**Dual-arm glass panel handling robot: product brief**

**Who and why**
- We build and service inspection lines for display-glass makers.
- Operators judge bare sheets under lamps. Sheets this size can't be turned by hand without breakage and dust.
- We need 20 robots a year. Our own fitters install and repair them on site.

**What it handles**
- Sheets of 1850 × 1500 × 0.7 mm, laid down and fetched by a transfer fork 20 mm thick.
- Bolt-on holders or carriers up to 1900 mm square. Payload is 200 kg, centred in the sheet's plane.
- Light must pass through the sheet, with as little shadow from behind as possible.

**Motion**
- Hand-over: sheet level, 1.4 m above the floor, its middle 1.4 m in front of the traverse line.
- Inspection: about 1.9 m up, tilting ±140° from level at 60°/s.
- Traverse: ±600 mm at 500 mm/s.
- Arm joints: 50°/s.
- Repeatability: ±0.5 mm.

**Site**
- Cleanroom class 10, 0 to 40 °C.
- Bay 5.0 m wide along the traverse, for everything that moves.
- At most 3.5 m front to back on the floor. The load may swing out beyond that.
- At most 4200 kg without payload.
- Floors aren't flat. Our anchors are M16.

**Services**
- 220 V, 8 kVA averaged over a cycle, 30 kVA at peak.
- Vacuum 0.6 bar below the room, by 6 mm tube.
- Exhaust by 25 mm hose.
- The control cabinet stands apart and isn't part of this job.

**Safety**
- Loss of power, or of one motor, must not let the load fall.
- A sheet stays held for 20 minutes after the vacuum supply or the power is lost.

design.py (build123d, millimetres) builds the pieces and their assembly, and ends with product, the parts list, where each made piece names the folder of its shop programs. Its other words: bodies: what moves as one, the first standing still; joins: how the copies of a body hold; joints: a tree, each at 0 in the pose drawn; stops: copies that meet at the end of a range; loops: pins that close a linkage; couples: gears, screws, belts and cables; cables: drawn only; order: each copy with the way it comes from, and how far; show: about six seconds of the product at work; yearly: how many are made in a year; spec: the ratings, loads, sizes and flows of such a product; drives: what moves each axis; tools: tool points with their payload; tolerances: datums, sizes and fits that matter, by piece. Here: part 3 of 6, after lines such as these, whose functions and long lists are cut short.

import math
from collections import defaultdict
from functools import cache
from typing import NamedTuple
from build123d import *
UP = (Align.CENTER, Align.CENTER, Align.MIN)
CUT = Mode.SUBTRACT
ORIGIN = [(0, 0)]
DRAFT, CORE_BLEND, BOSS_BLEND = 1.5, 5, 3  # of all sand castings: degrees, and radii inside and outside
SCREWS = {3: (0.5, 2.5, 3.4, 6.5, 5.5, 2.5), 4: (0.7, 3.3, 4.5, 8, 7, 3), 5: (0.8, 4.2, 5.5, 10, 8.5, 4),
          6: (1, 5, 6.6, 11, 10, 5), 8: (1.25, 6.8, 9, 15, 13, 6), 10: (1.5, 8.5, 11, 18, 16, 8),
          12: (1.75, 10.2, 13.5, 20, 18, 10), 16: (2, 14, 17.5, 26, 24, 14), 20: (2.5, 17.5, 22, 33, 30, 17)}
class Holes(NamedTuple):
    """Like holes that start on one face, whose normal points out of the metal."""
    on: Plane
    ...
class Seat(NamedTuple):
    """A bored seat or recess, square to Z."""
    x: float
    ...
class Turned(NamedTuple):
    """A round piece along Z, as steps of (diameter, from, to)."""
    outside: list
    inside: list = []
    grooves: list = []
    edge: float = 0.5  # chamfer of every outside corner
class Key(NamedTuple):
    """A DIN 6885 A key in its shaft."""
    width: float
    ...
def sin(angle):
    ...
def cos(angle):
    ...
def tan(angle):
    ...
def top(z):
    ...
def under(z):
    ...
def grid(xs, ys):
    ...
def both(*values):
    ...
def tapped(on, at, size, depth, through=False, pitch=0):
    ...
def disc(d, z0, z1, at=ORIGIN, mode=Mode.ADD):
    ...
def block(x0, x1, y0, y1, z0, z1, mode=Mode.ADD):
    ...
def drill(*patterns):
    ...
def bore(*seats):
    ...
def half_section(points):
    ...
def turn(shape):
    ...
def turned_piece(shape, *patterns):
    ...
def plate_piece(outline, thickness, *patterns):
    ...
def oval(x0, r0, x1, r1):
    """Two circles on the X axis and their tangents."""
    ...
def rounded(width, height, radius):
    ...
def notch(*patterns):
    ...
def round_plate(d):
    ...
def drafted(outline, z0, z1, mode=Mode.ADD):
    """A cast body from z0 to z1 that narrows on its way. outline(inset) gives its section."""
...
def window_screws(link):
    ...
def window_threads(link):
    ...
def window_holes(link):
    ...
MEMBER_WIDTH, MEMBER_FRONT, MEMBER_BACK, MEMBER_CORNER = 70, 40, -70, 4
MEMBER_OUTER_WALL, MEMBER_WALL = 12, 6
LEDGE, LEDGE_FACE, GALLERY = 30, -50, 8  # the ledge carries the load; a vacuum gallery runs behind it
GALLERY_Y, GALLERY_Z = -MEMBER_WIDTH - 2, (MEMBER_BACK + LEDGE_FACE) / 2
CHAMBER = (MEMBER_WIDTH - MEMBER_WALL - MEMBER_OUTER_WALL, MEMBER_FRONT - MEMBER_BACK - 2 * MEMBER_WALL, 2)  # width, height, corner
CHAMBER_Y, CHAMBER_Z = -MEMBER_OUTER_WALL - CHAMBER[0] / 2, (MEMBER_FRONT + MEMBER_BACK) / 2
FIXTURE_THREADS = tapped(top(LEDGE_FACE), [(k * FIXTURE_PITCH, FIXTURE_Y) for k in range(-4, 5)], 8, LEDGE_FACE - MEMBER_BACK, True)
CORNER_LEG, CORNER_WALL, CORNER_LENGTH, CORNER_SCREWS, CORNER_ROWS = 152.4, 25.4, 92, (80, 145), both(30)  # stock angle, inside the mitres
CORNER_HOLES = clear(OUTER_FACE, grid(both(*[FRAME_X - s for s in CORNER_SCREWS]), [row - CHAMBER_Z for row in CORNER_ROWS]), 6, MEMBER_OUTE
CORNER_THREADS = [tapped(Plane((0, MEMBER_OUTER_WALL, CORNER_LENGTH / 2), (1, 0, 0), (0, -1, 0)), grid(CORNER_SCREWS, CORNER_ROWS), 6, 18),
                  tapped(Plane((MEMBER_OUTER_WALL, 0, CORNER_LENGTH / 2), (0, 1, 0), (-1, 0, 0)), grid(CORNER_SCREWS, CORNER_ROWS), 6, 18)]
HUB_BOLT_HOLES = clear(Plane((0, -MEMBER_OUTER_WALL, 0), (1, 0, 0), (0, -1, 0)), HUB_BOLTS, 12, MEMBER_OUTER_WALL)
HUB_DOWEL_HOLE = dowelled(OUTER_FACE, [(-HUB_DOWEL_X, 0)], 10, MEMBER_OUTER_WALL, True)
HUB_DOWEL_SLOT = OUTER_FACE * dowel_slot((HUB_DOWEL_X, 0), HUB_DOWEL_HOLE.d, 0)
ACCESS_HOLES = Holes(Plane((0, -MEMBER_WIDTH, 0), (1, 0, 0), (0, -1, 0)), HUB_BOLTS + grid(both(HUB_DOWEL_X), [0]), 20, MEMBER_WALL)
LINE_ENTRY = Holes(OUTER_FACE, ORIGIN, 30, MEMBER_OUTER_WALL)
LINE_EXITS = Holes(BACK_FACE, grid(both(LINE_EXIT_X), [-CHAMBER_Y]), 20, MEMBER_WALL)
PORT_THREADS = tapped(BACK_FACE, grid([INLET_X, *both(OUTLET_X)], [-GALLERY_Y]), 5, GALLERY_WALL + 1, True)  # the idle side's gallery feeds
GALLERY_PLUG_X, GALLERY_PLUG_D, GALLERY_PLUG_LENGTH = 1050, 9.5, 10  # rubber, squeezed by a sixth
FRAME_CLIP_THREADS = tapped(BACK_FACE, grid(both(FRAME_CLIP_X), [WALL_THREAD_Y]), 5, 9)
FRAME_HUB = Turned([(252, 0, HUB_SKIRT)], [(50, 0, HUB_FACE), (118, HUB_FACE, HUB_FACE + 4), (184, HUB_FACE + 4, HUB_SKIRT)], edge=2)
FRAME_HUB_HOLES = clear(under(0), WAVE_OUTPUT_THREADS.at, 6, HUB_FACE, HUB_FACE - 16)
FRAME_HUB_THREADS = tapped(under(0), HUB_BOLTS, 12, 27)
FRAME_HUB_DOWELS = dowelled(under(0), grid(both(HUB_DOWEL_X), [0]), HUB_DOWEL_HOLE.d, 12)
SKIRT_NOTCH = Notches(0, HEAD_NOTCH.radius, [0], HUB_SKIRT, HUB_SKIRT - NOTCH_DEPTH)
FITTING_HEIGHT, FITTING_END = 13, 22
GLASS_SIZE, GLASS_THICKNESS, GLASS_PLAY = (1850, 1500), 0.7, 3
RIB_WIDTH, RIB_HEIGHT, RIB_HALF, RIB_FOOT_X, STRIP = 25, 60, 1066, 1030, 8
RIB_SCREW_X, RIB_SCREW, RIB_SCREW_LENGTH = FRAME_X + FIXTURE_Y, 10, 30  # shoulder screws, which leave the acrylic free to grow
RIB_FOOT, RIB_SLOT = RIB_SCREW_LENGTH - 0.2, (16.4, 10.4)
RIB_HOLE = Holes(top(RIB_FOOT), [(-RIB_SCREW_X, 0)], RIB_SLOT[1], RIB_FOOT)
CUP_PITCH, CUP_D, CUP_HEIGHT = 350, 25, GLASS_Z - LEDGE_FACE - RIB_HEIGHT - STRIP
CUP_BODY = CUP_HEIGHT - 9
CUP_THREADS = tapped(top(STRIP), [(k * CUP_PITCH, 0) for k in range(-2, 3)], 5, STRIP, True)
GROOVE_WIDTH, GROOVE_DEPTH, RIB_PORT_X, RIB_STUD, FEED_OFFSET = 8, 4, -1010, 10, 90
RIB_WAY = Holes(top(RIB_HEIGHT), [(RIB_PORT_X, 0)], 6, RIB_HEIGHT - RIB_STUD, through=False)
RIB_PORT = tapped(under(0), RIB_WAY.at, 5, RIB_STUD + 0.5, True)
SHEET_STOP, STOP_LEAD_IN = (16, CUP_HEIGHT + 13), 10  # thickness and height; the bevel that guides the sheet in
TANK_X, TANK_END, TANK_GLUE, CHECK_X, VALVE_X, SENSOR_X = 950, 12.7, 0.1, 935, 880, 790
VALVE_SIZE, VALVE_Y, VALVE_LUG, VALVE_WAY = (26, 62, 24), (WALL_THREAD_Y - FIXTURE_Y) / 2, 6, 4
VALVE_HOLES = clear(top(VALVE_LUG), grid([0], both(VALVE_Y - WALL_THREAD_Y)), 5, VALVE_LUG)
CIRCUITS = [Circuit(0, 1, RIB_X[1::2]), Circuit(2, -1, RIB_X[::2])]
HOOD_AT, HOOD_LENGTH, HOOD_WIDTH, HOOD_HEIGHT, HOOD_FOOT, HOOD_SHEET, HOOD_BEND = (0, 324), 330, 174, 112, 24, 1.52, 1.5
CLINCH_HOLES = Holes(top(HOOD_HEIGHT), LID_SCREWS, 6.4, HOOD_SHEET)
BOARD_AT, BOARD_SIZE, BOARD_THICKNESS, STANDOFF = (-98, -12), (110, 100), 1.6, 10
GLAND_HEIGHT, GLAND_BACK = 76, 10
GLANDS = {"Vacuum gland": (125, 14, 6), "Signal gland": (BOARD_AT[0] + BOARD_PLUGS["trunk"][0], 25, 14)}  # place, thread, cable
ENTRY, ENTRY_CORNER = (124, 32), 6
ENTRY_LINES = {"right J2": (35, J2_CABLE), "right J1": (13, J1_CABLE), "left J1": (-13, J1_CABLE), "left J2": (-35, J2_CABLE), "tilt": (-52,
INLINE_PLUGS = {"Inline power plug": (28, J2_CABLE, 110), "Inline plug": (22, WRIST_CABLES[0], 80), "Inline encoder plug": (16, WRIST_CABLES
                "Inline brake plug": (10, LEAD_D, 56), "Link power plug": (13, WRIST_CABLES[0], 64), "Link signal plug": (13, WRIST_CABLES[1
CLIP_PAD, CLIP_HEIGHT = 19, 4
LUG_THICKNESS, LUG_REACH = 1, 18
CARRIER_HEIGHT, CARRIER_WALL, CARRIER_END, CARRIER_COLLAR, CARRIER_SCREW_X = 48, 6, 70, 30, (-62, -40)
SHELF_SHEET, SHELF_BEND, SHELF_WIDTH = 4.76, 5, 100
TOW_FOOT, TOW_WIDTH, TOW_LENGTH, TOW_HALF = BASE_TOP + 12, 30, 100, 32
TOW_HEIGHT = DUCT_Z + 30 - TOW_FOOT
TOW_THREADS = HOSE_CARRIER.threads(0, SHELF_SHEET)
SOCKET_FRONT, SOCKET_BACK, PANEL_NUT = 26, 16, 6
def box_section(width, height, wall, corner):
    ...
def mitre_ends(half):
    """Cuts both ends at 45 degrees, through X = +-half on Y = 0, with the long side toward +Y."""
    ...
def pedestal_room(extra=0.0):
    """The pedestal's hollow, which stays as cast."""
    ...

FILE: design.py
@cache
def make_pedestal():
    with BuildPart() as pedestal:
        turn(PEDESTAL)
        add(pedestal_room(1), mode=CUT)
        extrude(top(PEDESTAL_HEIGHT) * HEAD_SLOT, CLOCKING_DEPTH, dir=(0, 0, -1), mode=CUT)
        drill(FOOT_HOLES, HEAD_HOLES, FOOT_DOWEL, PEDESTAL_PORTS)
    return pedestal.part


def hatch_outline(lap=0.0):
    return rounded(HATCH[0] + 2 * lap, HATCH[1] + 2 * lap, HATCH_CORNER)


@cache
def make_hatch_cover():
    return plate_piece(hatch_outline(HATCH_LAP), COVER_SHEET, HATCH_HOLES)


@cache
def make_beam_tube():
    with BuildPart() as beam:
        extrude(box_section(BEAM_WIDTH, BEAM_HEIGHT, BEAM_WALL, BEAM_CORNER), BEAM_HALF, both=True)
        for x in both(HATCH_X):
            extrude(Pos(x, 0) * hatch_outline(), BEAM_HEIGHT, dir=(0, 0, 1), mode=CUT)
        drill(*BEAM_HOLES, *KEY_HOLES, HATCH_THREADS, BEAM_COVER_THREADS, BEAM_TOOLING)
    return beam.part


def beam_flange_outline():
    with BuildSketch() as outline:
        RectangleRounded(BEAM_HEIGHT, BEAM_WIDTH, POST_CORNER)
        RectangleRounded(*FLANGE_WINDOW[::-1], 12, mode=CUT)
    return outline.sketch


@cache
def make_beam_flange():
    return plate_piece(beam_flange_outline(), FLANGE_THICKNESS, FLANGE_THREADS, FLANGE_DOWELS)


@cache
def make_shoulder_shim():
    return plate_piece(beam_flange_outline(), SHOULDER_SHIM, *SHIM_HOLES)


@cache
def make_beam_pad():
    return turned_piece(BEAM_PAD, BEAM_PAD_THREADS, HEAD_DOWEL)


def duct(length, *patterns):
    with BuildPart() as tube:
        extrude(box_section(DUCT, DUCT, DUCT_WALL, DUCT_CORNER), length / 2, both=True)
        drill(*patterns)
    return tube.part


@cache
def make_left_exhaust_duct():
    return duct(DUCT_LENGTH, DUCT_PORT, DUCT_OUTLET)


@cache
def make_duct_feeder():
    return duct(FEEDER_LENGTH, FEEDER_PORT)


@cache
def make_tow_arm():
    back, t = DUCT / 2 + SHELF_SHEET, SHELF_SHEET
    with BuildPart() as arm:
        extrude(Plane.YZ.offset(-TOW_LENGTH) * bent_strip([(0, -t), (back, -t), (back, TOW_HEIGHT)], t, SHELF_BEND), TOW_WIDTH, dir=(1, 0, 0))
        block(-TOW_LENGTH, 0, *both(TOW_HALF), -t, 0)
        drill(TOW_THREADS)
    return arm.part


@cache
def make_conduit():
    with BuildPart() as pipe:
        disc(CONDUIT, 0, CONDUIT_TO - CONDUIT_FROM)
        disc(CONDUIT - 2 * CONDUIT_WALL, 0, CONDUIT_TO - CONDUIT_FROM, mode=CUT)
    return pipe.part


def conduit_bracket_outline():
    half = CONDUIT_Y - BEAM_WIDTH / 2
    with BuildSketch() as outline:
        with Locations((0, (half - CONDUIT_BRACKET_DROP) / 2)):
            Rectangle(2 * half, half + CONDUIT_BRACKET_DROP)
        fillet(outline.vertices().group_by(Axis.Y)[-1], half - 4)
        Circle(CONDUIT / 2 + 0.15, mode=CUT)
    return outline.sketch


@cache
def make_conduit_bracket():
    return plate_piece(conduit_bracket_outline(), CONDUIT_BRACKET_PLATE)


# ================================================================ made pieces: shoulder
def arch(half, bottom, corner):
    with BuildSketch() as outline:
        with BuildLine():
            Polyline((POST_CROWN, half), (bottom, half), (bottom, -half), (POST_CROWN, -half))
            ThreePointArc((POST_CROWN, -half), (POST_CROWN + half, 0), (POST_CROWN, half))
        make_face()
        fillet(outline.vertices().group_by(Axis.X)[0], corner)
    return outline.sketch


def post_skin(stock=0.0):
    """The shoulder housing's outside; stock lies on the face toward the beam."""
    grow = stock * tan(DRAFT)
    with BuildPart() as skin:
        drafted(lambda inset: arch(POST_HALF + grow - inset, POST_BOTTOM - grow + inset, POST_CORNER + grow - inset), -stock, POST_LENGTH)
    return skin.part

def post_core(stock=0.0):
    """The room for belt, pulleys and cables, open toward the beam; stock lies on the motor plate's pads."""
    floor, (pad_length, pad_width, pad_height), half = POST_BOTTOM + POST_FLOOR, LEDGE_PAD, POST_HALF - POST_WALL - 2
    rooms = [(floor, LEDGE_TOP + 12, POST_POCKET, -stock - CORE_BLEND - 1, LEDGE_Z + pad_height), (LEDGE_TOP, -140, POST_MOUTH - 8, 6, POST_ROOM_TOP - 8),
             (floor, -130, POST_POCKET, LEDGE_BACK, POST_LENGTH - POST_WALL), (POST_ROOM_BOTTOM + 6, -110, half - 6, LEDGE_BACK + 8, POST_LENGTH - POST_WALL - 6)]
    with BuildPart() as core:
        extrude(top(-stock) * arch(POST_MOUTH, LEDGE_TOP - 12, 8), POST_LIP + stock + 6, dir=(0, 0, 1))
        add(cushion(arch(half, POST_ROOM_BOTTOM, 20), POST_LIP, POST_ROOM_TOP, CORE_BLEND))
        for x0, x1, y, z0, z1 in rooms:
            add(cushion(rounded(x1 - x0, 2 * y, 12), z0, z1, CORE_BLEND, (x0 + x1) / 2))
        block(floor + 6, POST_ROOM_BOTTOM, *both(LEDGE_Y), LEDGE_Z - 10, LEDGE_BACK + 10)  # between the ledges
        disc(POST_RING, POST_ROOM_TOP, POST_LENGTH, mode=CUT)  # carries the reducer
        with BuildSketch(top(LEDGE_Z - stock)):
            with Locations(*grid([J1_MOTOR_X], both(MOTOR_PLATE_BOLTS[-1][1]))):
                SlotOverall(pad_length, pad_width)
        extrude(amount=pad_height + stock, mode=CUT)
    return core.part


@cache
def make_shoulder_housing():
    with BuildPart() as housing:
        add(post_skin())
        add(post_core(), mode=CUT)
        bore(*POST_SEATS)
        extrude(POST_DOWEL_SLOT, POST_DOWEL_HOLE.depth, dir=(0, 0, 1), mode=CUT)
        notch(POST_NOTCHES)
        drill(POST_THREADS, POST_HOLES, POST_DOWEL_HOLE, LEDGE_THREADS, DRAW_HOLES, ARCH_THREADS, POST_TOOLING)
    return housing.part


def motor_plate_outline():
    with BuildSketch() as outline:
        RectangleRounded(*MOTOR_PLATE_SIZE, 12)
        with Locations(*MOTOR_PLATE_BOLTS):
            SlotOverall(MOTOR_PLATE_SLOT, SCREWS[10][2], mode=CUT)  # to tighten the belt
    return outline.sketch


@cache
def make_motor_plate():
    with BuildPart() as plate:
        extrude(motor_plate_outline(), MOTOR_PLATE)
        disc(BIG_MOTOR.pilot, 0, MOTOR_PLATE, mode=CUT)
        drill(MOTOR_PLATE_THREADS, DRAW_THREADS)
    return plate.part


def lead_groove():
    """The brake's lead lies in it, under the pulley's rim. It is open at both ends."""
    with BuildSketch() as outline:
        with Locations(((J1_BRAKE_PILOT + J1_PILOT) / 4, 0)):
            SlotCenterToCenter((J1_PILOT - J1_BRAKE_PILOT) / 2 + LEAD_GROOVE, LEAD_GROOVE)
    return outline.sketch


@cache
def make_brake_plate():
    with BuildPart() as plate:
        turn(BRAKE_PLATE)
        extrude(top(-BRAKE_PLATE_THICKNESS) * lead_groove(), LEAD_GROOVE, dir=(0, 0, 1), mode=CUT)
        drill(BRAKE_PLATE_HOLES, J1_BRAKE_THREADS)
    return plate.part


def shoulder_cover_outline():
    with BuildSketch() as outline:
        add(arch(ARCH_HALF, ARCH_BOTTOM, 6))
        with Locations(GROMMET_AT):
            Circle(GROMMET_HOLE / 2, mode=CUT)
    return outline.sketch


@cache
def make_shoulder_cover():
    return plate_piece(shoulder_cover_outline(), COVER_SHEET, ARCH_HOLES)


@cache
def make_cable_tube():
    with BuildPart() as tube:
        disc(CABLE_TUBE, -CABLE_TUBE_LENGTH, 0)
        disc(CABLE_TUBE - 2 * CABLE_TUBE_WALL, -CABLE_TUBE_LENGTH, 0, mode=CUT)
    return tube.part


def cable_flange_outline():
    with BuildSketch() as outline:
        Circle(CABLE_FLANGE / 2)
        Circle(CABLE_TUBE / 2 + 0.1, mode=CUT)
    return outline.sketch


@cache
def make_cable_tube_flange():
    return plate_piece(cable_flange_outline(), COVER_SHEET, CABLE_TUBE_HOLES)


# ================================================================ made pieces: lower arm
def fork_gap(wall=0.0):
    """What the fork leaves free for the forearm; with a wall."""
    slope, far = tan(ROOT_SLOPE), 2 * LOWER_ARM
    nose = ROOT_NOSE - wall
    half = ROOT_NOSE_HALF + wall * slope - wall / cos(ROOT_SLOPE)
    heel = half + (nose - ROOT_START) * slope
    with BuildPart() as gap:
        with BuildSketch(Plane.YZ.offset(ROOT_START)):
            Polygon((0, FORK_FLOOR - wall), (far, FORK_FLOOR - wall - far * tan(DRAFT)), (far, far), (-far, far), (-far, FORK_FLOOR - wall - far * tan(DRAFT)), align=None)
        extrude(amount=far, dir=(1, 0, 0))
        with BuildSketch(top(-CHEEK - wall)) as root:
            Polygon((0, heel), (0, -heel), (ROOT_START, -heel), (nose - half * tan(DRAFT), -half), (nose, 0), (nose - half * tan(DRAFT), half), (ROOT_START, heel), align=None)
            fillet([v for v in root.vertices() if v.X > ROOT_START and v.Y], 30 - wall)
        extrude(amount=2 * far, dir=(0, 0, 1), mode=CUT)
    return gap.part


@cache
def lower_arm_skin():
    with BuildPart() as skin:
        add(shank(LOWER_ARM_ROWS, ARM_CORNER, 20))
        disc(MOTOR_PAD_D, HUB_WEB, MOTOR_PAD_Z, [(J2_MOTOR_X, 0)])
        disc(PLUG_HATCH_PAD, -CHEEK, FORK_FLOOR - 6, [(PLUG_HATCH_X, 0)])
        add(fork_gap(), mode=CUT)
        disc(SHOULDER_HUB, 0, SHOULDER_HUB_LENGTH)
        disc(ELBOW_HUB, -CHEEK, 0, [(LOWER_ARM, 0)])
        fillet(boss_roots(skin, 0, SHOULDER_HUB) + boss_roots(skin, LOWER_ARM, ELBOW_HUB), BOSS_BLEND)
    return skin.part


@cache
def lower_arm_core():
    """The hollow from the hub, through the root that holds the elbow's motor, into the cheek."""
    with BuildPart() as core:
        add(shank(LOWER_ARM_CAVITY, 8, 20))
        add(fork_gap(ARM_WALL), mode=CUT)
        disc(SHOULDER_HUB - 6, -CHEEK, HUB_WEB + 3, mode=CUT)
        add(cushion(round_plate(HUB_ROOM), HUB_WEB + 3, SHOULDER_HUB_LENGTH - HUB_LIP, CORE_BLEND))
        extrude(Pos(J2_MOTOR_X, 0, -66) * rounded(MOTOR_WINDOW, MOTOR_WINDOW, MOTOR_WINDOW_CORNER), MOTOR_PAD_Z + 66 + 45, dir=(0, 0, 1))
        disc(PLUG_HATCH, -CHEEK - 45, FORK_FLOOR, [(PLUG_HATCH_X, 0)])
    return core.part


@cache
def make_lower_arm():
    with BuildPart() as arm:
        add(lower_arm_skin())
        add(lower_arm_core(), mode=CUT)
        bore(*LOWER_ARM_INNER_SEATS, *LOWER_ARM_OUTER_SEATS)
        notch(HUB_NOTCH, CHEEK_NOTCH)
        drill(HUB_HOLES, CABLE_TUBE_THREADS, HUB_COVER_THREADS, J2_THREADS, ELBOW_COVER_THREADS, PLUG_COVER_THREADS, CASE_THREADS, PAD_DOWELS, AIR_WAY, LOWER_ARM_TOOLING)
    return arm.part


@cache
def make_hub_cover():
    return turned_piece(HUB_COVER, HUB_COVER_HOLES, HUB_PIN_THREADS)


@cache
def make_round_cover():
    return plate_piece(round_plate(ROUND_COVER_D), COVER_SHEET, ROUND_COVER_HOLES)


@cache
def make_plug_cover():
    return plate_piece(round_plate(PLUG_HATCH_PAD), COVER_SHEET, PLUG_COVER_HOLES)


def case_outline(inset=0.0):
    return oval(J2_MOTOR_X, CASE_RADII[0] - inset, LOWER_ARM, CASE_RADII[1] - inset)


def case_skin(stock=0.0):
    """A tub with the motor's pad and the brake's under it; stock lies on the rim and both pads."""
    with BuildPart() as case:
        drafted(lambda inset: case_outline(inset - stock * tan(DRAFT)), CASE_HEIGHT + stock, CASE_UNDERSIDE)
        fillet(case.faces().sort_by(Axis.Z)[0].edges(), LINK_EDGE)
        drafted(lambda inset: Pos(J2_MOTOR_X, 0) * round_plate(MOTOR_PAD_D - 2 * inset), CASE_UNDERSIDE, -stock)
        drafted(lambda inset: Pos(LOWER_ARM, 0) * round_plate(BRAKE_PAD_D - 2 * inset), CASE_UNDERSIDE, CASE_BOSS_END - stock)
    return case.part


def case_room(stock=0.0):
    with BuildPart() as room:
        drafted(lambda inset: case_outline(CASE_WALL + inset - stock * tan(DRAFT)), CASE_HEIGHT + stock, CASE_FLOOR)
        fillet(room.faces().sort_by(Axis.Z)[0].edges(), 3)
        post = ROLLER_THREADS[1]  # for the second belt's tensioner
        drafted(lambda inset: Pos(*post.at[0]) * round_plate(ROLLER_POST_D + 2 - 2 * inset), CASE_FLOOR, post.on.origin.Z, CUT)
        drafted(lambda inset: Pos(LOWER_ARM, 0) * round_plate(CASE_BOSS_D - 2 * inset), CASE_FLOOR, CASE_BOSS_TOP, CUT)  # for the input shaft's bearing
    return room.part


@cache
def make_belt_case():
    with BuildPart() as case:
        add(case_skin())
        add(case_room(), mode=CUT)
        bore(*CASE_INNER_SEATS, *CASE_OUTER_SEATS)
        extrude(CASE_DOWEL_SLOT, CASE_FLOOR, dir=(0, 0, 1), mode=CUT)
        drill(CASE_HOLES, CASE_DOWEL_HOLE, J2_MOTOR_THREADS, RIM_THREADS, RIM_DOWEL_HOLES, CASE_AIR_WAY, CASE_TOOLING, *ROLLER_THREADS, J2_BRAKE_THREADS, CASE_VENTS, CASE_CLIP_THREADS)
    return case.part


@cache
def make_belt_cover():
    with BuildPart() as cover:
        extrude(case_outline(), CASE_COVER, dir=(0, 0, 1))
        bore(*CASE_COVER_SEATS)
        extrude(COVER_DOWEL_SLOT, CASE_COVER, dir=(0, 0, 1), mode=CUT)
        drill(CASE_COVER_HOLES, COVER_DOWEL_HOLE, CAP_THREADS, TENSIONER_WAYS)
    return cover.part


@cache
def make_countershaft_cap():
    return turned_piece(COUNTER_CAP, COUNTER_CAP_HOLES)


@cache
def make_pulley_cap():
    return turned_piece(PULLEY_CAP, PULLEY_CAP_HOLES)


def key_place(key):
    """The floor of a keyway, which faces +X."""
    return Plane((key.shaft / 2 - key.depth, 0, key.z), (0, 0, 1), (1, 0, 0))


def key_outline(key):
    with BuildSketch() as outline:
        SlotOverall(key.length, key.width)
    return outline.sketch


def keyed_shaft(shape, keys, *patterns, centred=None):
    with BuildPart() as shaft:
        turn(shape)
        if centred:
            with Locations(centred.offset(-CENTRE_DEPTH)):
                Cone(0, CENTRE_DEPTH * tan(30), CENTRE_DEPTH, align=UP, mode=CUT)
        for key in keys:
            extrude(key_place(key) * key_outline(key), key.height, dir=(1, 0, 0), mode=CUT)
        drill(*patterns)
    return shaft.part


@cache
def make_countershaft():
    return keyed_shaft(COUNTERSHAFT, [COUNTER_KEY], centred=top(COUNTERSHAFT.outside[-1][2]))


@cache
def make_elbow_input_shaft():
    return keyed_shaft(INPUT_SHAFT, INPUT_KEYS, centred=under(INPUT_SHAFT.outside[0][1]))


# ================================================================ made pieces: forearm and wrist
@cache
def forearm_skin():
    with BuildPart() as skin:
        add(shank(FOREARM_ROWS, FOREARM_CORNER))
        disc(FOREARM_HUB, 0, FOREARM_HUB_LENGTH)
        disc(HEAD_D, HEAD_FROM, HEAD_TO, [(FOREARM, 0)])
        fillet(boss_roots(skin, 0, FOREARM_HUB) + boss_roots(skin, FOREARM, HEAD_D), BOSS_BLEND)
    return skin.part


@cache
def forearm_core():
    with BuildPart() as core:
        add(shank(FOREARM_CAVITY, 8))
        disc(FOREARM_HUB - 50, -1, FOREARM_WEB + 3, mode=CUT)
        add(cushion(round_plate(FOREARM_ROOM), FOREARM_WEB + 3, FOREARM_HUB_LENGTH - HUB_LIP, CORE_BLEND))
        disc(FOREARM_MOUTH, FOREARM_WEB + 3, FOREARM_HUB_LENGTH + 45)
        with Locations(Plane.YZ.offset(FOREARM_CAVITY[-1][0] - 10).location * Pos(0, -20)):  # carries the core's far end
            Cylinder(22, FOREARM - FOREARM_CAVITY[-1][0], align=UP)
        disc(HEAD_ROOM.d, HEAD_ROOM.z0, HEAD_ROOM.z1, [(FOREARM, 0)])
    return core.part


@cache
def make_forearm():
    with BuildPart() as arm:
        add(forearm_skin())
        add(forearm_core(), mode=CUT)
        bore(*FOREARM_INNER_SEATS, *FOREARM_OUTER_SEATS)
        notch(FOREARM_NOTCHES, HEAD_NOTCH)
        drill(FOREARM_HOLES, WRIST_THREADS, WAVE_THREADS, FOREARM_TOOLING)
    return arm.part


@cache
def make_tilt_motor_housing():
    return turned_piece(MOTOR_HOUSING, WRIST_FLANGE_HOLES, BRAKE_THREADS, LEAD_HOLE, HOUSING_EARTH)


@cache
def make_rotor_shaft():
    return keyed_shaft(ROTOR_SHAFT, [BRAKE_KEY], ROTOR_SHAFT_HOLES)


def wrist_deck_outline():
    with BuildSketch() as outline:
        Circle(WRIST_DECK_D / 2)
        split(bisect_by=Plane.YZ.offset(WRIST_DECK_FLAT), keep=Keep.BOTTOM)  # the motor's cable goes down past this edge
        fillet([v for v in outline.vertices() if v.X > 0], 6)
        Circle(ENCODER_D / 2 + 2, mode=CUT)
    return outline.sketch


@cache
def make_wrist_deck():
    return plate_piece(wrist_deck_outline(), WRIST_DECK_SHEET, WRIST_DECK_HOLES, WRIST_DECK_THREADS)


@cache
def make_idle_housing():
    return turned_piece(IDLE_HOUSING, WRIST_FLANGE_HOLES)


@cache
def make_trunnion():
    return turned_piece(TRUNNION, TRUNNION_THREADS)


@cache
def make_wrist_pin():
    return turned_piece(WRIST_PIN, WRIST_PIN_HOLES)


# ================================================================ made pieces: cable linkage
@cache
def make_pivot_pin():
    return turned_piece(PIVOT_PIN, PIVOT_PIN_HOLES)


@cache
def make_pivot_cap():
    with BuildPart() as cap:
        turn(PIVOT_CAP)
        with BuildSketch(top(CAP_HEIGHT)):
            Circle(CAP_RING / 2)
            Circle(CAP_BOSS / 2, mode=CUT)
        extrude(amount=-CAP_RING_DEPTH, mode=CUT)
        drill(PIVOT_CAP_HOLES)
    return cap.part


def link_outline(link, inset):
    with BuildSketch() as outline:
        with Locations((link.length / 2, 0)):
            Rectangle(link.length, 2 * (link.half - inset))
        for x, radius in zip((0, link.length), link.radii):
            with Locations((x, 0)):
                Circle(radius - inset)
        fillet([v for v in outline.vertices() if abs(abs(v.Y) - link.half + inset) < 0.01], LINK_BLEND + inset)
    return outline.sketch


def window_outline(link, inset=0.0):
    with BuildSketch() as outline:
        with Locations((sum(link.window) / 2, 0)):
            RectangleRounded(link.window[1] - link.window[0] - 2 * inset, 2 * (WINDOW_HALF - inset), max(WINDOW_CORNER - inset, 5))
    return outline.sketch


def link_skin(link, stock=0.0):
    """The link's outside, with a raised land on each face of each boss; stock lies on these lands."""
    with BuildPart() as skin:
        drafted(lambda inset: link_outline(link, inset), LINK_STEP, link.thickness - LINK_STEP)
        fillet(skin.faces().sort_by(Axis.Z)[-1].edges(), LINK_EDGE)
        for x in (0, link.length):
            drafted(lambda inset: Pos(x, 0) * round_plate(CAP_D + 8 - 2 * inset), link.thickness - LINK_STEP, link.thickness + stock)
            drafted(lambda inset: Pos(x, 0) * round_plate(CAP_D + 8 - 2 * inset), LINK_STEP, -stock)
    return skin.part


def link_core(link, floors, reach=1.0):
    """The cables' way from the room under one cap to that under the other; floors are the two rooms' heights."""
    low, high = LINK_FLOOR, link.thickness - LINK_WALL
    with BuildPart() as core:
        block(PIVOT_OD / 2 + 9, link.length - PIVOT_OD / 2 - 9, *both(TUNNEL_HALF), CRANK_FLOOR, high)
        add(cushion(rounded(link.length - CAP_D - 2 * LINK_WALL - 2, 2 * (link.half - LINK_WALL - 1), 20), low, high - LINK_STEP, CORE_BLEND, link.length / 2))
        if link.window:  # metal round the window, for its cover's seat and screws
            extrude(top(high - WINDOW_DEPTH) * window_outline(link, -LINK_WALL), WINDOW_DEPTH, mode=CUT)
            disc(18, low, high, window_screws(link), CUT)
            extrude(top(low + 1) * window_outline(link, WINDOW_LEDGE), link.thickness - low + reach - 1)
        for x, floor in zip((0, link.length), floors):
            disc(LINK_MOUTH, floor, link.thickness + reach, [(x, 0)])
    return core.part


def window_seat(link):
    extrude(top(link.thickness - WINDOW_DEPTH) * window_outline(link), WINDOW_DEPTH, mode=CUT)
    drill(window_threads(link))


@cache
def make_upper_link():
    with BuildPart() as link:
        add(link_skin(UPPER))
        add(link_core(UPPER, (PIVOT_STACK, PIVOT_STACK)), mode=CUT)
        bore(*pivot_seats(0), *pivot_seats(UPPER_LINK))
        window_seat(UPPER)
        drill(cap_threads(UPPER), link_tooling(UPPER), LINK_CLAMP_THREADS)
    return link.part


def rear_link_skin(stock=0.0):
    """With stock, the hollow boss is long enough for its pilot."""
    with BuildPart() as skin:
        add(link_skin(REAR, stock))
        drafted(lambda inset: Pos(REAR_LINK, 0) * round_plate(OFFSET_D - 2 * inset), LINK_STEP, -OFFSET - 5 - stock if stock else 1 - OFFSET)
    return skin.part


def rear_link_core(reach=1.0):
    with BuildPart() as core:
        add(link_core(REAR, (PIVOT_STACK, PIVOT_STACK), reach))
        add(cushion(round_plate(OFFSET_ROOM), OFFSET_FLOOR - OFFSET, CRANK_FLOOR + 8, CORE_BLEND, REAR_LINK))
        disc(LINK_MOUTH, CRANK_FLOOR, PIVOT_STACK + 1, [(REAR_LINK, 0)])
        block(REAR_LINK - OFFSET_D / 2, REAR_LINK - LINK_MOUTH / 2, *both(REAR.half - LINK_WALL - 1), LINK_STEP + LINK_WALL, CRANK_FLOOR + 8)
    return core.part

@cache
def make_rear_link():
    with BuildPart() as link:
        add(rear_link_skin())
        disc(OFFSET_PILOT - WIDE_PLAY, -OFFSET - 5, -OFFSET + 1, [(REAR_LINK, 0)])  # enters the crank
        add(rear_link_core(), mode=CUT)
        bore(*pivot_seats(0), Seat(REAR_LINK, CABLE_HOLE, -OFFSET - 5, OFFSET_FLOOR - OFFSET))
        window_seat(REAR)
        drill(cap_threads(REAR), OFFSET_HOLES, link_tooling(REAR))
    return link.part


@cache
def make_rear_crank():
    with BuildPart() as link:
        add(link_skin(CRANK))
        add(link_core(CRANK, (CRANK_FLOOR, CRANK_FLOOR)), mode=CUT)
        bore(*CRANK_SEATS)
        drill(cap_threads(CRANK), OFFSET_THREADS, CRANK_PIN_THREADS, link_tooling(CRANK))
    return link.part


@cache
def make_upper_link_cover():
    return plate_piece(window_outline(UPPER, 0.5), WINDOW_SHEET, window_holes(UPPER))


@cache
def make_rear_link_cover():
    return plate_piece(window_outline(REAR, 0.5), WINDOW_SHEET, window_holes(REAR))


# ================================================================ made pieces: glass frame
def member_section():
    """An extruded box with a ledge at its back inner edge, as (Y, Z)."""
    inner = -MEMBER_WIDTH
    with BuildSketch() as section:
        Polygon((0, MEMBER_BACK), (0, MEMBER_FRONT), (inner, MEMBER_FRONT), (inner, LEDGE_FACE), (inner - LEDGE, LEDGE_FACE), (inner - LEDGE, MEMBER_BACK), align=None)
        fillet([v for v in section.vertices() if v.X == 0 or v.Y == MEMBER_FRONT], MEMBER_CORNER)
        fillet([v for v in section.vertices() if v.X <= inner and v.Y <= LEDGE_FACE], 1)
        with Locations((CHAMBER_Y, CHAMBER_Z)):
            RectangleRounded(*CHAMBER, mode=CUT)
        with Locations((GALLERY_Y, GALLERY_Z)):
            Circle(GALLERY / 2, mode=CUT)
    return section.sketch


MEMBER_PATTERNS = [FIXTURE_THREADS, CORNER_HOLES]
RAIL_PATTERNS, FEED_RAIL_PATTERNS = ([*MEMBER_PATTERNS, *circuit.patterns] for circuit in CIRCUITS)
DRIVE_SIDE_PATTERNS = [*MEMBER_PATTERNS, ACCESS_HOLES, HUB_BOLT_HOLES, HUB_DOWEL_HOLE]
IDLE_SIDE_PATTERNS = [*DRIVE_SIDE_PATTERNS, LINE_ENTRY, LINE_EXITS, PORT_THREADS, FRAME_CLIP_THREADS]


def frame_member(patterns, slot=None):
    with BuildPart() as member:
        extrude(Plane.YZ * member_section(), FRAME_X + 10, both=True)
        mitre_ends(FRAME_X)
        if slot:
            extrude(slot, MEMBER_OUTER_WALL, dir=(0, -1, 0), mode=CUT)
        drill(*patterns)
    return member.part


@cache
def make_frame_rail():
    return frame_member(RAIL_PATTERNS)


@cache
def make_frame_feed_rail():
    return frame_member(FEED_RAIL_PATTERNS)


@cache
def make_frame_drive_side():
    return frame_member(DRIVE_SIDE_PATTERNS, HUB_DOWEL_SLOT)


@cache
def make_frame_idle_side():
    return frame_member(IDLE_SIDE_PATTERNS, HUB_DOWEL_SLOT)


@cache
def make_corner_block():
    a, b, c = (MEMBER_OUTER_WALL + size for size in (0, CORNER_WALL, CORNER_LEG))
    with BuildPart() as angle:
        with BuildSketch():
            Polygon((a, a), (c, a), (c, b), (b, b), (b, c), (a, c), align=None)
        extrude(amount=CORNER_LENGTH)
        drill(*CORNER_THREADS)
    return angle.part


def tank_end_outline():
    return rounded(*[size - 2 * TANK_GLUE for size in CHAMBER[:2]], CHAMBER[2] - TANK_GLUE)


@cache
def make_tank_end():
    return plate_piece(tank_end_outline(), TANK_END)


@cache
def make_frame_hub():
    with BuildPart() as hub:
        turn(FRAME_HUB)
        notch(SKIRT_NOTCH)
        drill(FRAME_HUB_HOLES, FRAME_HUB_THREADS, FRAME_HUB_DOWELS)
    return hub.part


def rib_groove():
    """Leads the vacuum from the rib's port to its cups."""
    with BuildSketch() as outline:
        with Locations(((RIB_PORT_X + CUP_THREADS.at[-1][0]) / 2, 0)):
            SlotCenterToCenter(CUP_THREADS.at[-1][0] - RIB_PORT_X, GROOVE_WIDTH)
    return outline.sketch


def rib_slot():
    with BuildSketch() as outline:
        with Locations((RIB_SCREW_X, 0)):
            SlotOverall(*RIB_SLOT)
    return outline.sketch


@cache
def make_holder_rib():
    with BuildPart() as rib:
        block(*both(RIB_HALF, RIB_WIDTH / 2), 0, RIB_FOOT)
        block(*both(RIB_FOOT_X, RIB_WIDTH / 2), RIB_FOOT, RIB_HEIGHT)
        extrude(top(RIB_HEIGHT) * rib_groove(), GROOVE_DEPTH, dir=(0, 0, -1), mode=CUT)
        extrude(rib_slot(), RIB_FOOT, dir=(0, 0, 1), mode=CUT)
        drill(RIB_HOLE, RIB_WAY, RIB_PORT)
    return rib.part


@cache
def make_cup_strip():
    with BuildPart() as strip:
        block(*both(RIB_FOOT_X, RIB_WIDTH / 2), 0, STRIP)
        drill(CUP_THREADS)
    return strip.part


def sheet_stop_section():
    """As (X, Z), with the sheet's edge toward X = 0."""
    thickness, height = SHEET_STOP
    return [(0, 0), (thickness, 0), (thickness, height), (STOP_LEAD_IN, height), (0, height - STOP_LEAD_IN)]


@cache
def make_sheet_stop():
    with BuildPart() as stop:
        extrude(half_section(sheet_stop_section()), RIB_WIDTH / 2, both=True)
    return stop.part


# ================================================================ bought pieces: fasteners
def polygon_bar(across_flats, corners, z0, z1, mode=Mode.ADD):
    with BuildSketch(top(z0), mode=Mode.PRIVATE) as section:
        RegularPolygon(across_flats / 2, corners, major_radius=False, rotation=22.5 * (corners == 8))
    extrude(section.sketch, z1 - z0, dir=(0, 0, 1), mode=mode)


def revolved(points):
    with BuildPart() as piece:
        revolve(half_section(points), Axis.Z)
    return piece.part


def sleeve(outside, inside, z0, z1):
    return revolved([(inside / 2, z0), (outside / 2, z0), (outside / 2, z1), (inside / 2, z1)])


@cache
def make_cap_screw(size, length):
    *_, head, key = SCREWS[size]
    with BuildPart() as screw:
        revolve(half_section([(0, -length), (size / 2 - 0.5, -length), (size / 2, 0.5 - length), (size / 2, 0), (head / 2, 0),
                              (head / 2, 0.9 * size), (head / 2 - 0.1 * size, size), (0, size)]), Axis.Z)
        polygon_bar(key, 6, 0.45 * size, size, CUT)
    return screw.part


@cache
def make_button_screw(length):
    with BuildPart() as screw:
        with BuildSketch(Plane.XZ):
            with BuildLine():
                Polyline((1.9, 2.75), (0, 2.75), (0, -length), (2, -length), (2.5, 0.5 - length), (2.5, 0), (4.75, 0), (4.75, 0.4))
                RadiusArc((4.75, 0.4), (1.9, 2.75), -5.5)
            make_face()
        revolve(axis=Axis.Z)
        polygon_bar(3, 6, 0.8, 2.75, CUT)
    return screw.part


@cache
def make_set_screw():
    with BuildPart() as screw:
        turn(Turned([(SET_SCREW, -SET_SCREW_LENGTH, 0)]))
        polygon_bar(3, 6, -3.5, 0, CUT)
    return screw.part


@cache
def make_dowel(d, length):
    return turned_piece(Turned([(d, 0, length)], edge=d / 10))


@cache
def make_pull_dowel():
    return turned_piece(Turned([(HUB_DOWEL_HOLE.d + TIGHT, 0, 24)], [(0, 0, 14), (6, 14, 24)], edge=0.6))


@cache
def make_shoulder_screw():
    with BuildPart() as screw:
        turn(Turned([(8, -RIB_SCREW_LENGTH - 13, -RIB_SCREW_LENGTH), (RIB_SCREW, -RIB_SCREW_LENGTH, 0), (16, 0, 7)], edge=0.2))
        polygon_bar(5, 6, 2.8, 7, CUT)
    return screw.part


@cache
def make_washer():
    return sleeve(20, 10.5, 0, WASHER)


@cache
def make_hexagon_nut(d, across_flats, height):
    with BuildPart() as nut:
        polygon_bar(across_flats, 6, 0, height)
        disc(d, 0, height, mode=CUT)
    return nut.part


@cache
def make_slotted_nut(d, outside, height):
    with BuildPart() as nut:
        turn(Turned([(outside, 0, height)], [(d, 0, height)]))
        with PolarLocations(outside / 2, 4):
            Box(5, 6, height, align=UP, mode=CUT)
    return nut.part


@cache
def make_circlip(inside, outside, thickness):
    gap, middle = inside / 14, (inside + outside) / 4
    with BuildPart() as clip:
        add(sleeve(outside, inside, 0, thickness))
        block(0, outside, *both(gap), 0, thickness, CUT)
        disc((outside - inside) / 4, 0, thickness, [(middle * cos(a), middle * sin(a)) for a in both(18)], CUT)  # for the pliers
    return clip.part


@cache
def make_key(width, height, length):
    return plate_piece(key_outline(Key(width, height, length, 0, 0, 0)), height)


def keyway(key, z0, z1):
    """The groove in a hub."""
    block(0, key.shaft / 2 - key.depth + key.height + 0.3, *both(key.width / 2), z0, z1, CUT)


@cache
def make_clinch_nut():
    return turned_piece(Turned([(CLINCH_HOLES.d, -0.9, 0), (8.7, 0, 2)], [(5, -0.9, 2)], edge=0))


@cache
def make_standoff():
    with BuildPart() as standoff:
        polygon_bar(5.5, 6, 0, STANDOFF)
        disc(3, -6, 0)
        disc(3, STANDOFF - 6, STANDOFF, mode=CUT)
    return standoff.part


@cache
def make_levelling_foot():
    with BuildPart() as foot:
        revolve(half_section([(0, 0), (30, 0), (30, 6), (16, 16), (10, 16), (10, FOOT_STUD), (0, FOOT_STUD)]), Axis.Z)
        polygon_bar(10, 6, FOOT_STUD - 10, FOOT_STUD, CUT)
    return foot.part


# ================================================================ bought pieces: bearings and guides
def raceway(bearing, play=0.0):
    """Where the inner ring with its balls meets the outer ring."""
    if not bearing.balls:
        return [(bearing.shoulder + 4 * play, 0, bearing.width)]
    a, b = bearing.width / 4 - play, 3 * bearing.width / 4 + play
    return [(bearing.shoulder + 4 * play, 0, a), (bearing.balls + 2 * play, a, b), (bearing.shoulder + 4 * play, b, bearing.width)]


@cache
def make_inner_ring(bearing):
    return turned_piece(Turned(raceway(bearing), [(bearing.bore, 0, bearing.width)], edge=0))


@cache
def make_outer_ring(bearing):
    return turned_piece(Turned([(bearing.outside, 0, bearing.width)], raceway(bearing, 0.05), edge=0.3))


@cache
def make_taper_cone():
    """Inner ring and rollers, with the large end on z = 0."""
    return revolved([(PIN_D / 2, 0), (30.5, 0), (30.5, 1.5), (34.45, 1.5), (31.95, 14), (28.5, 14), (28.5, PIVOT_WIDTH), (PIN_D / 2, PIVOT_WIDTH)])


@cache
def make_taper_cup():
    return revolved([(34.2, 3), (PIVOT_OD / 2, 3), (PIVOT_OD / 2, PIVOT_WIDTH), (31.8, PIVOT_WIDTH)])


@cache
def make_pivot_seal():
    return revolved([(28.5, -2), (34, -2), (38.3, -0.1), (38, 0.5), (33.5, -1), (31, -0.2), (28.5, -0.2)])


@cache
def make_shaft_seal(shaft):
    """Its back lies on z = 0, and its lip is drawn into the shaft that it presses on."""
    r, outside = shaft / 2, IDLE_BEARING.outside / 2 + 0.1
    return revolved([(r + 1, 0), (outside, 0), (outside, SEAL_WIDTH), (outside - 2, SEAL_WIDTH), (outside - 2, 2), (r + 2.5, 2), (r + 2.5, 6.5), (r + 0.6, 6.5), (r - 0.3, 5), (r + 1, 3)])


def make_wave_washer():
    """Three waves, whose crests are drawn 0.1 into the faces that they press on."""
    outside, inside = WAVE_WASHER
    rise = (WAVE_ROOM - WAVE_STRIP) / 2 + 0.1
    with BuildPart() as washer:
        for half in (0, 180):
            with BuildSketch(*[Plane.XZ.rotated((0, 0, a)).shift_origin((0, 0, WAVE_ROOM / 2 + rise * cos(3 * a))) for a in range(half, half + 181, 15)]):
                with Locations(((outside + inside) / 4, 0)):
                    Rectangle((outside - inside) / 2, WAVE_STRIP)
            loft(ruled=True)
    return washer.part


@cache
def make_grease_nipple():
    with BuildPart() as nipple:
        revolve(half_section([(0, 3), (1.25, 3), (1.25, -5.5), (4, -5.5), (4, 0), (3, 0), (3, 3), (2.45, 4.4), (2.45, 5.8), (3.25, 6.8), (3.25, 7.9), (1.6, 10.5), (0, 10.5)]), Axis.Z)
        polygon_bar(9, 6, 0, 3)
    return nipple.part


def rail_section(play=0.0):
    side, waist = RAIL_WIDTH / 2 + play, RAIL_WAIST / 2 + play
    half = [(side, 0), (side, 12), (waist, 17), (waist, 22), (side, 27.5), (side, RAIL_HEIGHT - 4 + play), (side - 4, RAIL_HEIGHT + play)]
    with BuildSketch(Plane.YZ) as section:
        Polygon(*half, *[(-y, z) for y, z in half[::-1]], align=None)
    return section.sketch


@cache
def make_rail():
    with BuildPart() as rail:
        extrude(rail_section(), RAIL_LENGTH / 2, both=True)
        drill(RAIL_HOLES)
    return rail.part


@cache
def make_rail_block():
    with BuildPart() as slider:
        block(*both(BLOCK_LENGTH / 2, BLOCK_BODY / 2), BLOCK_GAP, BLOCK_TOP - 1)
        block(*both(BLOCK_STEEL / 2, BLOCK_WIDTH / 2), BLOCK_TOP - BLOCK_FLANGE, BLOCK_TOP)
        disc(10, BLOCK_TOP - 1, BLOCK_TOP, [(BLOCK_PORT_X, 0)])  # the grease port's O-ring
        extrude(rail_section(0.05), BLOCK_LENGTH, both=True, mode=CUT)
        drill(BLOCK_THREADS, Holes(top(BLOCK_TOP), [(BLOCK_PORT_X, 0)], GREASE_PORT, BLOCK_TOP - RAIL_HEIGHT))
    return slider.part


@cache
def make_buffer_stud():
    return turned_piece(Turned([(8, -BUFFER_STUD, 0), (BUFFER_D, 0, 2)]))


@cache
def make_buffer_cushion():
    return turned_piece(Turned([(BUFFER_D, 2, BUFFER_LENGTH)], edge=2))


# ================================================================ bought pieces: drives
def make_ball_screw():
    return keyed_shaft(BALL_SCREW, [SCREW_KEY])


def make_ball_nut():
    return turned_piece(BALL_NUT, NUT_HOLES, NUT_PORT)


def make_coupling():
    with BuildPart() as coupling:
        turn(COUPLING)
        keyway(SCREW_KEY, 0, COUPLING.outside[-1][2])
    return coupling.part


@cache
def make_motor(motor):
    """Flange, body, encoder cap and two plugs; the shaft points along +Z."""
    cap = ENCODER_CAP - motor.length
    with BuildPart() as case:
        extrude(top(-MOTOR_FLANGE) * rounded(motor.frame, motor.frame, 8), MOTOR_FLANGE, dir=(0, 0, 1))
        polygon_bar(motor.frame, 8, cap, -MOTOR_FLANGE)
        disc(ENCODER_CAP_D, -motor.length, cap)
        disc(motor.pilot - PLAY, 0, 4)
        for y, d in ((PLUG_Y, motor.plug), (-PLUG_Y, 17)):
            with Locations(Plane((0, y, cap - ENCODER_CAP / 2), z_dir=(-1, 0, 0))):
                Cylinder(d / 2, PLUG_END, align=UP)
        disc(motor.shaft + 0.1, -30, 4, mode=CUT)
        drill(motor_holes(motor))
    return case.part


@cache
def make_motor_shaft(motor):
    return keyed_shaft(Turned([(motor.shaft, -29.9, motor.shaft_length)]), [MOTOR_KEYS[motor]])


def toothed_rim(teeth, stage):
    """Only the small pulley has flanges, so that the belt slides onto the large one."""
    radius, width = pulley_radius(teeth), stage.pulley_width
    with BuildPart() as rim:
        with BuildSketch():
            Circle(radius)
            with PolarLocations(radius - TOOTH_DEPTH + TOOTH_WIDTH / 2, teeth):
                Circle(TOOTH_WIDTH / 2 + 0.2, mode=CUT)
        extrude(amount=width)
        if teeth == stage.small:
            disc(2 * radius + 10, 0, PULLEY_FLANGE)
            disc(2 * radius + 10, width - PULLEY_FLANGE, width)
    return rim.part


def set_screw_thread(teeth, stage, key):
    radius = pulley_radius(teeth)
    return tapped(Plane((0, radius, stage.pulley_width / 2), (1, 0, 0), (0, 1, 0)), ORIGIN, SET_SCREW, radius - key.shaft / 2 + 0.5, True)


@cache
def make_pulley(teeth, stage, key, set_screw=True):
    with BuildPart() as pulley:
        add(toothed_rim(teeth, stage))
        disc(key.shaft, 0, stage.pulley_width, mode=CUT)
        keyway(key, 0, stage.pulley_width)
        if set_screw:
            drill(set_screw_thread(teeth, stage, key))
    return pulley.part


@cache
def make_shoulder_pulley():
    """A bell over the brake, screwed through the brake's hub to the reducer's hollow input."""
    web = PULLEY_SEAT - PULLEY_WEB
    with BuildPart() as pulley:
        add(toothed_rim(SHOULDER_BELT.large, SHOULDER_BELT))
        disc(PULLEY_BELL[0], web, 0)
        bore(Seat(0, PULLEY_BELL[1], PULLEY_SEAT + 2, SHOULDER_BELT.pulley_width), Seat(0, J1_BRAKE_HUB, PULLEY_SEAT, PULLEY_SEAT + 2), Seat(0, 62, web, PULLEY_SEAT))
        drill(PULLEY_HOLES)
    return pulley.part


def belt_runs(stage, offset=0.0):
    """The free runs in their order, clockwise, as (start, end), offset outward from the pulleys' lands."""
    wheels = [(Vector(0, 0), pulley_radius(stage.small) + offset), (Vector(stage.centres, 0), pulley_radius(stage.large) + offset)]
    if stage.push:
        wheels.insert(1, (Vector(*stage.by_roller()), offset - ROLLER_D / 2 - BELT_LAND - BELT_BACK))
    runs = []
    for (a, ra), (b, rb) in zip(wheels, wheels[1:] + wheels[:1]):
        outward = (b - a).normalized().rotate(Axis.Z, math.degrees(math.acos((ra - rb) / (b - a).length)))
        runs.append((a + outward * ra, b + outward * rb))
    return runs


def belt_outline(stage, offset):
    runs = belt_runs(stage, offset)
    with BuildSketch() as outline:
        with BuildLine():
            for (start, end), (following, _) in zip(runs, runs[1:] + runs[:1]):
                Line(start, end)
                TangentArc(end, following, tangent=end - start)
        make_face()
    return outline.sketch


@cache
def make_belt(stage):
    """Round the small pulley at the origin and the large one on +X, with its teeth drawn on the free runs."""
    runs, teeth = belt_runs(stage, TOOTH_WIDTH / 2 - TOOTH_DEPTH), []
    free = math.sqrt(2 * pulley_radius(stage.large) * TOOTH_DEPTH) + TOOTH_WIDTH
    for start, end in runs:
        teeth += [start + (end - start).normalized() * (free + k * BELT_PITCH) for k in range(int(((end - start).length - 2 * free) / BELT_PITCH) + 1)]
    with BuildPart() as belt:
        with BuildSketch(top((stage.pulley_width - stage.width) / 2)):
            add(belt_outline(stage, BELT_LAND + BELT_BACK))
            add(belt_outline(stage, 0), mode=CUT)
            with Locations(*teeth):
                Circle(TOOTH_WIDTH / 2)
        extrude(amount=stage.width)
    return belt.part


@cache
def make_tensioner_hub():
    """Turns about its screw on the origin, by a hexagon socket, until the screw is tightened."""
    with BuildPart() as hub:
        disc(ROLLER_POST_D, 0, ROLLER_FOOT)
        disc(ROLLER_BORE - 0.1, ROLLER_FOOT - 0.5, ROLLER_HOLE.depth, [(-ROLLER_THROW, 0)])
        disc(ROLLER_BORE + 3.9, ROLLER_FOOT + 8.1, ROLLER_FOOT + ROLLER_WIDTH - 8.1, [(-ROLLER_THROW, 0)])
        with BuildSketch(ROLLER_HOLE.on), Locations((-2 * ROLLER_THROW, 0)):
            RegularPolygon(3, 6, major_radius=False)
        extrude(amount=-6, mode=CUT)
        drill(ROLLER_HOLE)
    return hub.part


@cache
def make_tensioner_roller():
    return turned_piece(Turned([(ROLLER_D, 0, ROLLER_WIDTH)], [(ROLLER_BORE, 0, 8), (ROLLER_BORE + 4, 8, ROLLER_WIDTH - 8), (ROLLER_BORE, ROLLER_WIDTH - 8, ROLLER_WIDTH)], edge=0.3))


@cache
def make_shoulder_reducer_case():
    return turned_piece(J1_CASE, J1_CASE_HOLES, J1_CASE_THREADS)


@cache
def make_shoulder_reducer_output():
    return turned_piece(J1_OUTPUT, J1_OUTPUT_THREADS)


@cache
def make_shoulder_reducer_input():
    return turned_piece(J1_INPUT, J1_INPUT_THREADS)


@cache
def make_elbow_reducer_case():
    return turned_piece(J2_CASE, J2_CASE_HOLES)


@cache
def make_elbow_reducer_output():
    return turned_piece(J2_OUTPUT, J2_OUTPUT_THREADS)


@cache
def make_elbow_reducer_input():
    with BuildPart() as shaft:
        turn(J2_INPUT)
        keyway(INPUT_KEYS[0], *J2_INPUT.inside[-1][1:])
    return shaft.part


@cache
def make_shoulder_brake():
    return turned_piece(J1_BRAKE, J1_BRAKE_HOLES)


@cache
def make_shoulder_brake_disc():
    return turned_piece(J1_BRAKE_DISC, BRAKE_HUB_HOLES)


@cache
def make_elbow_brake():
    return turned_piece(J2_BRAKE, J2_BRAKE_HOLES)


@cache
def make_elbow_brake_disc():
    with BuildPart() as rotor:
        turn(J2_BRAKE_DISC)
        keyway(INPUT_KEYS[2], *J2_BRAKE_DISC.inside[0][1:])
    return rotor.part


def make_strain_wave_case():
    return turned_piece(WAVE_CASE, WAVE_HOLES)


def make_strain_wave_output():
    return turned_piece(WAVE_OUTPUT, WAVE_OUTPUT_THREADS)


def make_strain_wave_input():
    return turned_piece(WAVE_INPUT, WAVE_INPUT_THREADS)


def make_tilt_stator():
    return sleeve(STATOR_D, STATOR_BORE, 0, STATOR_STACK)


@cache
def make_tilt_winding():
    return turned_piece(Turned([(STATOR_D - 6, 0, END_WINDING)], [(STATOR_BORE + 3, 0, END_WINDING)], edge=2))


def make_tilt_rotor():
    return sleeve(STATOR_BORE - 2 * AIR_GAP, ROTOR_BORE, 0, STATOR_STACK)


def make_tilt_brake():
    return turned_piece(BRAKE_BODY, BRAKE_HOLES, ENCODER_THREADS)


def make_tilt_brake_disc():
    with BuildPart() as rotor:
        turn(BRAKE_DISC)
        keyway(BRAKE_KEY, *BRAKE_DISC.inside[0][1:])
    return rotor.part


def make_tilt_encoder():
    return turned_piece(ENCODER_BODY, ENCODER_HOLES)


def make_tilt_encoder_hub():
    return turned_piece(ENCODER_HUB)


# ================================================================ bought pieces: vacuum, wiring and plugs
@cache
def make_cup_fitting():
    with BuildPart() as fitting:
        disc(5, -7.5, 0)
        polygon_bar(8, 6, 0, CUP_BODY)
        disc(4.5, CUP_BODY, CUP_BODY + 4)
        disc(6, CUP_BODY + 4, CUP_BODY + 5)  # the cup is pulled over this bead
        disc(2.2, -7.5, CUP_BODY + 5, mode=CUT)
    return fitting.part


@cache
def make_suction_cup():
    neck = CUP_BODY + 4
    return revolved([(2.25, CUP_BODY), (4.25, CUP_BODY), (4.25, neck), (CUP_D / 2, CUP_HEIGHT - 0.6), (CUP_D / 2, CUP_HEIGHT), (CUP_D / 2 - 1.2, CUP_HEIGHT), (3, neck + 2), (3, neck), (2.25, neck)])


def make_glass_sheet():
    with BuildPart() as sheet:
        Box(*GLASS_SIZE, GLASS_THICKNESS, align=UP)
    return sheet.part


@cache
def make_elbow_fitting(stud=4, size=5):
    with BuildPart() as elbow:
        disc(size, -stud, 0)
        polygon_bar(8, 6, 0, 4)
        disc(10, 4, FITTING_HEIGHT + 7)
        with Locations(Plane((0, 0, FITTING_HEIGHT), z_dir=(1, 0, 0))):
            Cylinder(6, FITTING_END, align=UP)
            Cylinder(2, FITTING_END, align=UP, mode=CUT)
        disc(2.4, -stud, FITTING_HEIGHT + 1, mode=CUT)
    return elbow.part

@cache
def make_vacuum_switch():
    with BuildPart() as switch:
        disc(5, -4, 0)
        polygon_bar(10, 6, 0, 5)
        block(-8, FITTING_END, -8, 8, 5, FITTING_HEIGHT + 8)
        disc(2, -4, 4, mode=CUT)
    return switch.part


@cache
def make_vacuum_valve():
    """Its two ports lie in its base, over the rail's chamber and gallery."""
    width, length, height = VALVE_SIZE
    with BuildPart() as valve:
        block(*both(width / 2, length / 2), 0, height)
        extrude(rounded(14, 2 * VALVE_Y, 4), VALVE_LUG)
        disc(VALVE_WAY, 0, 8, [(0, -y - VALVE_Y) for y in (CHAMBER_Y, GALLERY_Y)], CUT)
        drill(VALVE_HOLES)
    return valve.part


@cache
def make_gallery_plug():
    return turned_piece(Turned([(GALLERY_PLUG_D, 0, GALLERY_PLUG_LENGTH)], edge=1))


@cache
def make_lead_clip():
    """A P-clip, with its screw on the origin and its lead along X."""
    with BuildPart() as clip:
        block(*both(6), -6, CLIP_REACH, 0, CLIP_LEG)
        with Locations(Plane((0, CLIP_REACH, CLIP_LEVEL), z_dir=(1, 0, 0))):
            Cylinder(CLIP_LEVEL - 0.1, 12)
            Cylinder(LEAD_D / 2, 12, mode=CUT)
        disc(5.3, 0, CLIP_LEG, mode=CUT)
    return clip.part


@cache
def make_cable_clamp():
    """Its two halves are drawn as one, and its cables run along X."""
    length, width, height = CLAMP_SIZE
    with BuildPart() as clamp:
        block(*both(length / 2, width / 2), 0, height)
        for y, d in zip((CLAMP_LANE, -CLAMP_LANE), WRIST_CABLES):
            with Locations(Plane((0, y, CLAMP_LEVEL), z_dir=(1, 0, 0))):
                Cylinder(d / 2, length, mode=CUT)
        drill(CLAMP_HOLES)
    return clamp.part


def make_cable_entry():
    """Its flange lies on the hood at z = 0, and its barb springs out behind the sheet."""
    with BuildPart() as entry:
        for grow, z0, z1 in ((4, 0, 8), (0, -HOOD_SHEET, 0), (0.6, -HOOD_SHEET - 4, -HOOD_SHEET)):
            extrude(top(z0) * rounded(ENTRY[0] + 2 * grow, ENTRY[1] + 2 * grow, ENTRY_CORNER + grow), z1 - z0)
        for x, d in ENTRY_LINES.values():
            disc(d, -HOOD_SHEET - 4, 8, [(x, 0)], CUT)
    return entry.part


@cache
def make_port_grip():
    with BuildPart() as grip:
        turn(Turned([(PORT + 1.2, *both(GRIP_LENGTH / 2))], edge=1))
        for x, y, d in PORT_LINES.values():
            disc(d, *both(GRIP_LENGTH / 2), [(x, y)], CUT)
    return grip.part


@cache
def make_carrier_end(carrier):
    """An end bracket, with the first link's mouth on X = 0."""
    half = carrier.inside / 2
    with BuildPart() as bracket:
        block(-CARRIER_END, 0, *both(half + 10), 0, CARRIER_WALL)
        block(-CARRIER_COLLAR, 0, *both(half + CARRIER_WALL), 0, CARRIER_HEIGHT)
        block(-CARRIER_COLLAR, 0, *both(half), CARRIER_WALL, CARRIER_HEIGHT - CARRIER_WALL, CUT)
        drill(carrier.holes)
    return bracket.part


@cache
def make_inline_plug(name):
    """Plug and socket, mated."""
    outside, line, length = INLINE_PLUGS[name]
    return turned_piece(Turned([(outside - 2, -length / 2, -length / 8), (outside, *both(length / 8)), (outside - 2, length / 8, length / 2)], [(line, *both(length / 2))]))


@cache
def make_plug_clip(name):
    """A strap round the plug, on a pad that lies toward -X."""
    d = INLINE_PLUGS[name][0]
    with BuildPart() as clip:
        block(-d / 2 - CLIP_HEIGHT, -d / 2 - 0.6, *both(CLIP_PAD / 2, CLIP_PAD / 2))
        disc(d + 2.4, *both(2.4))
        disc(d, *both(2.4), mode=CUT)
    return clip.part


@cache
def make_proximity_switch():
    return turned_piece(Turned([(12, 0, SWITCH_LENGTH)]))


@cache
def make_socket(d, way=0, back=SOCKET_BACK):
    """A bulkhead fitting with its flange on z = 0; a union or gland has a way through it."""
    inside = [(way, -back, SOCKET_FRONT)] if way else [(0, -back, 12), (d - 10, 12, SOCKET_FRONT)]
    with BuildPart() as socket:
        turn(Turned([(d, -back, 0), (d - 3, 0, SOCKET_FRONT)], inside))
        add(make_hexagon_nut(d - 3, d + 8, 5))
    return socket.part


@cache
def make_gland(name):
    return make_socket(*GLANDS[name][1:], GLAND_BACK)


@cache
def make_earth_lug():
    with BuildPart() as lug:
        extrude(oval(0, 5, LUG_REACH - 8, 2.5), LUG_THICKNESS, dir=(0, 0, 1))
        with Locations(Plane((LUG_REACH, 0, 2.5), z_dir=(-1, 0, 0))):
            Cylinder(2.4, 9, align=UP)
        disc(5.3, 0, LUG_THICKNESS, mode=CUT)
    return lug.part


@cache
def make_conduit_bush():
    return turned_piece(Turned([(CONDUIT - 2 * CONDUIT_WALL + 0.5, -10, 0), (CONDUIT + 1, 0, 3)], [(19, -10, 3)], edge=0.8))


@cache
def make_cable_grip():
    """Holds the elbow's two cables; the wrist's lines and the exhaust pass through its middle."""
    with BuildPart() as grip:
        turn(Turned([(CABLE_TUBE - 2 * CABLE_TUBE_WALL + 1.4, 0, GRIP_LENGTH)], edge=1))
        for x, y, d in [*J2_LINES, (7, 0, 30)]:
            disc(d, 0, GRIP_LENGTH, [(x, y)], CUT)
    return grip.part


@cache
def make_grommet(panel):
    """Pushed in until its barb springs out behind the panel, whose outer face lies on z = 0."""
    r, way = GROMMET_HOLE / 2, GROMMET_BORE / 2
    return revolved([(way, -panel - 3), (r - 0.6, -panel - 3), (r + 0.6, -panel - 0.4), (r + 0.6, -panel), (r, -panel), (r, 0), (r + 2.5, 0), (r + 2.5, 1.2), (r + 1.7, 2), (way + 0.6, 2), (way, 1.4)])
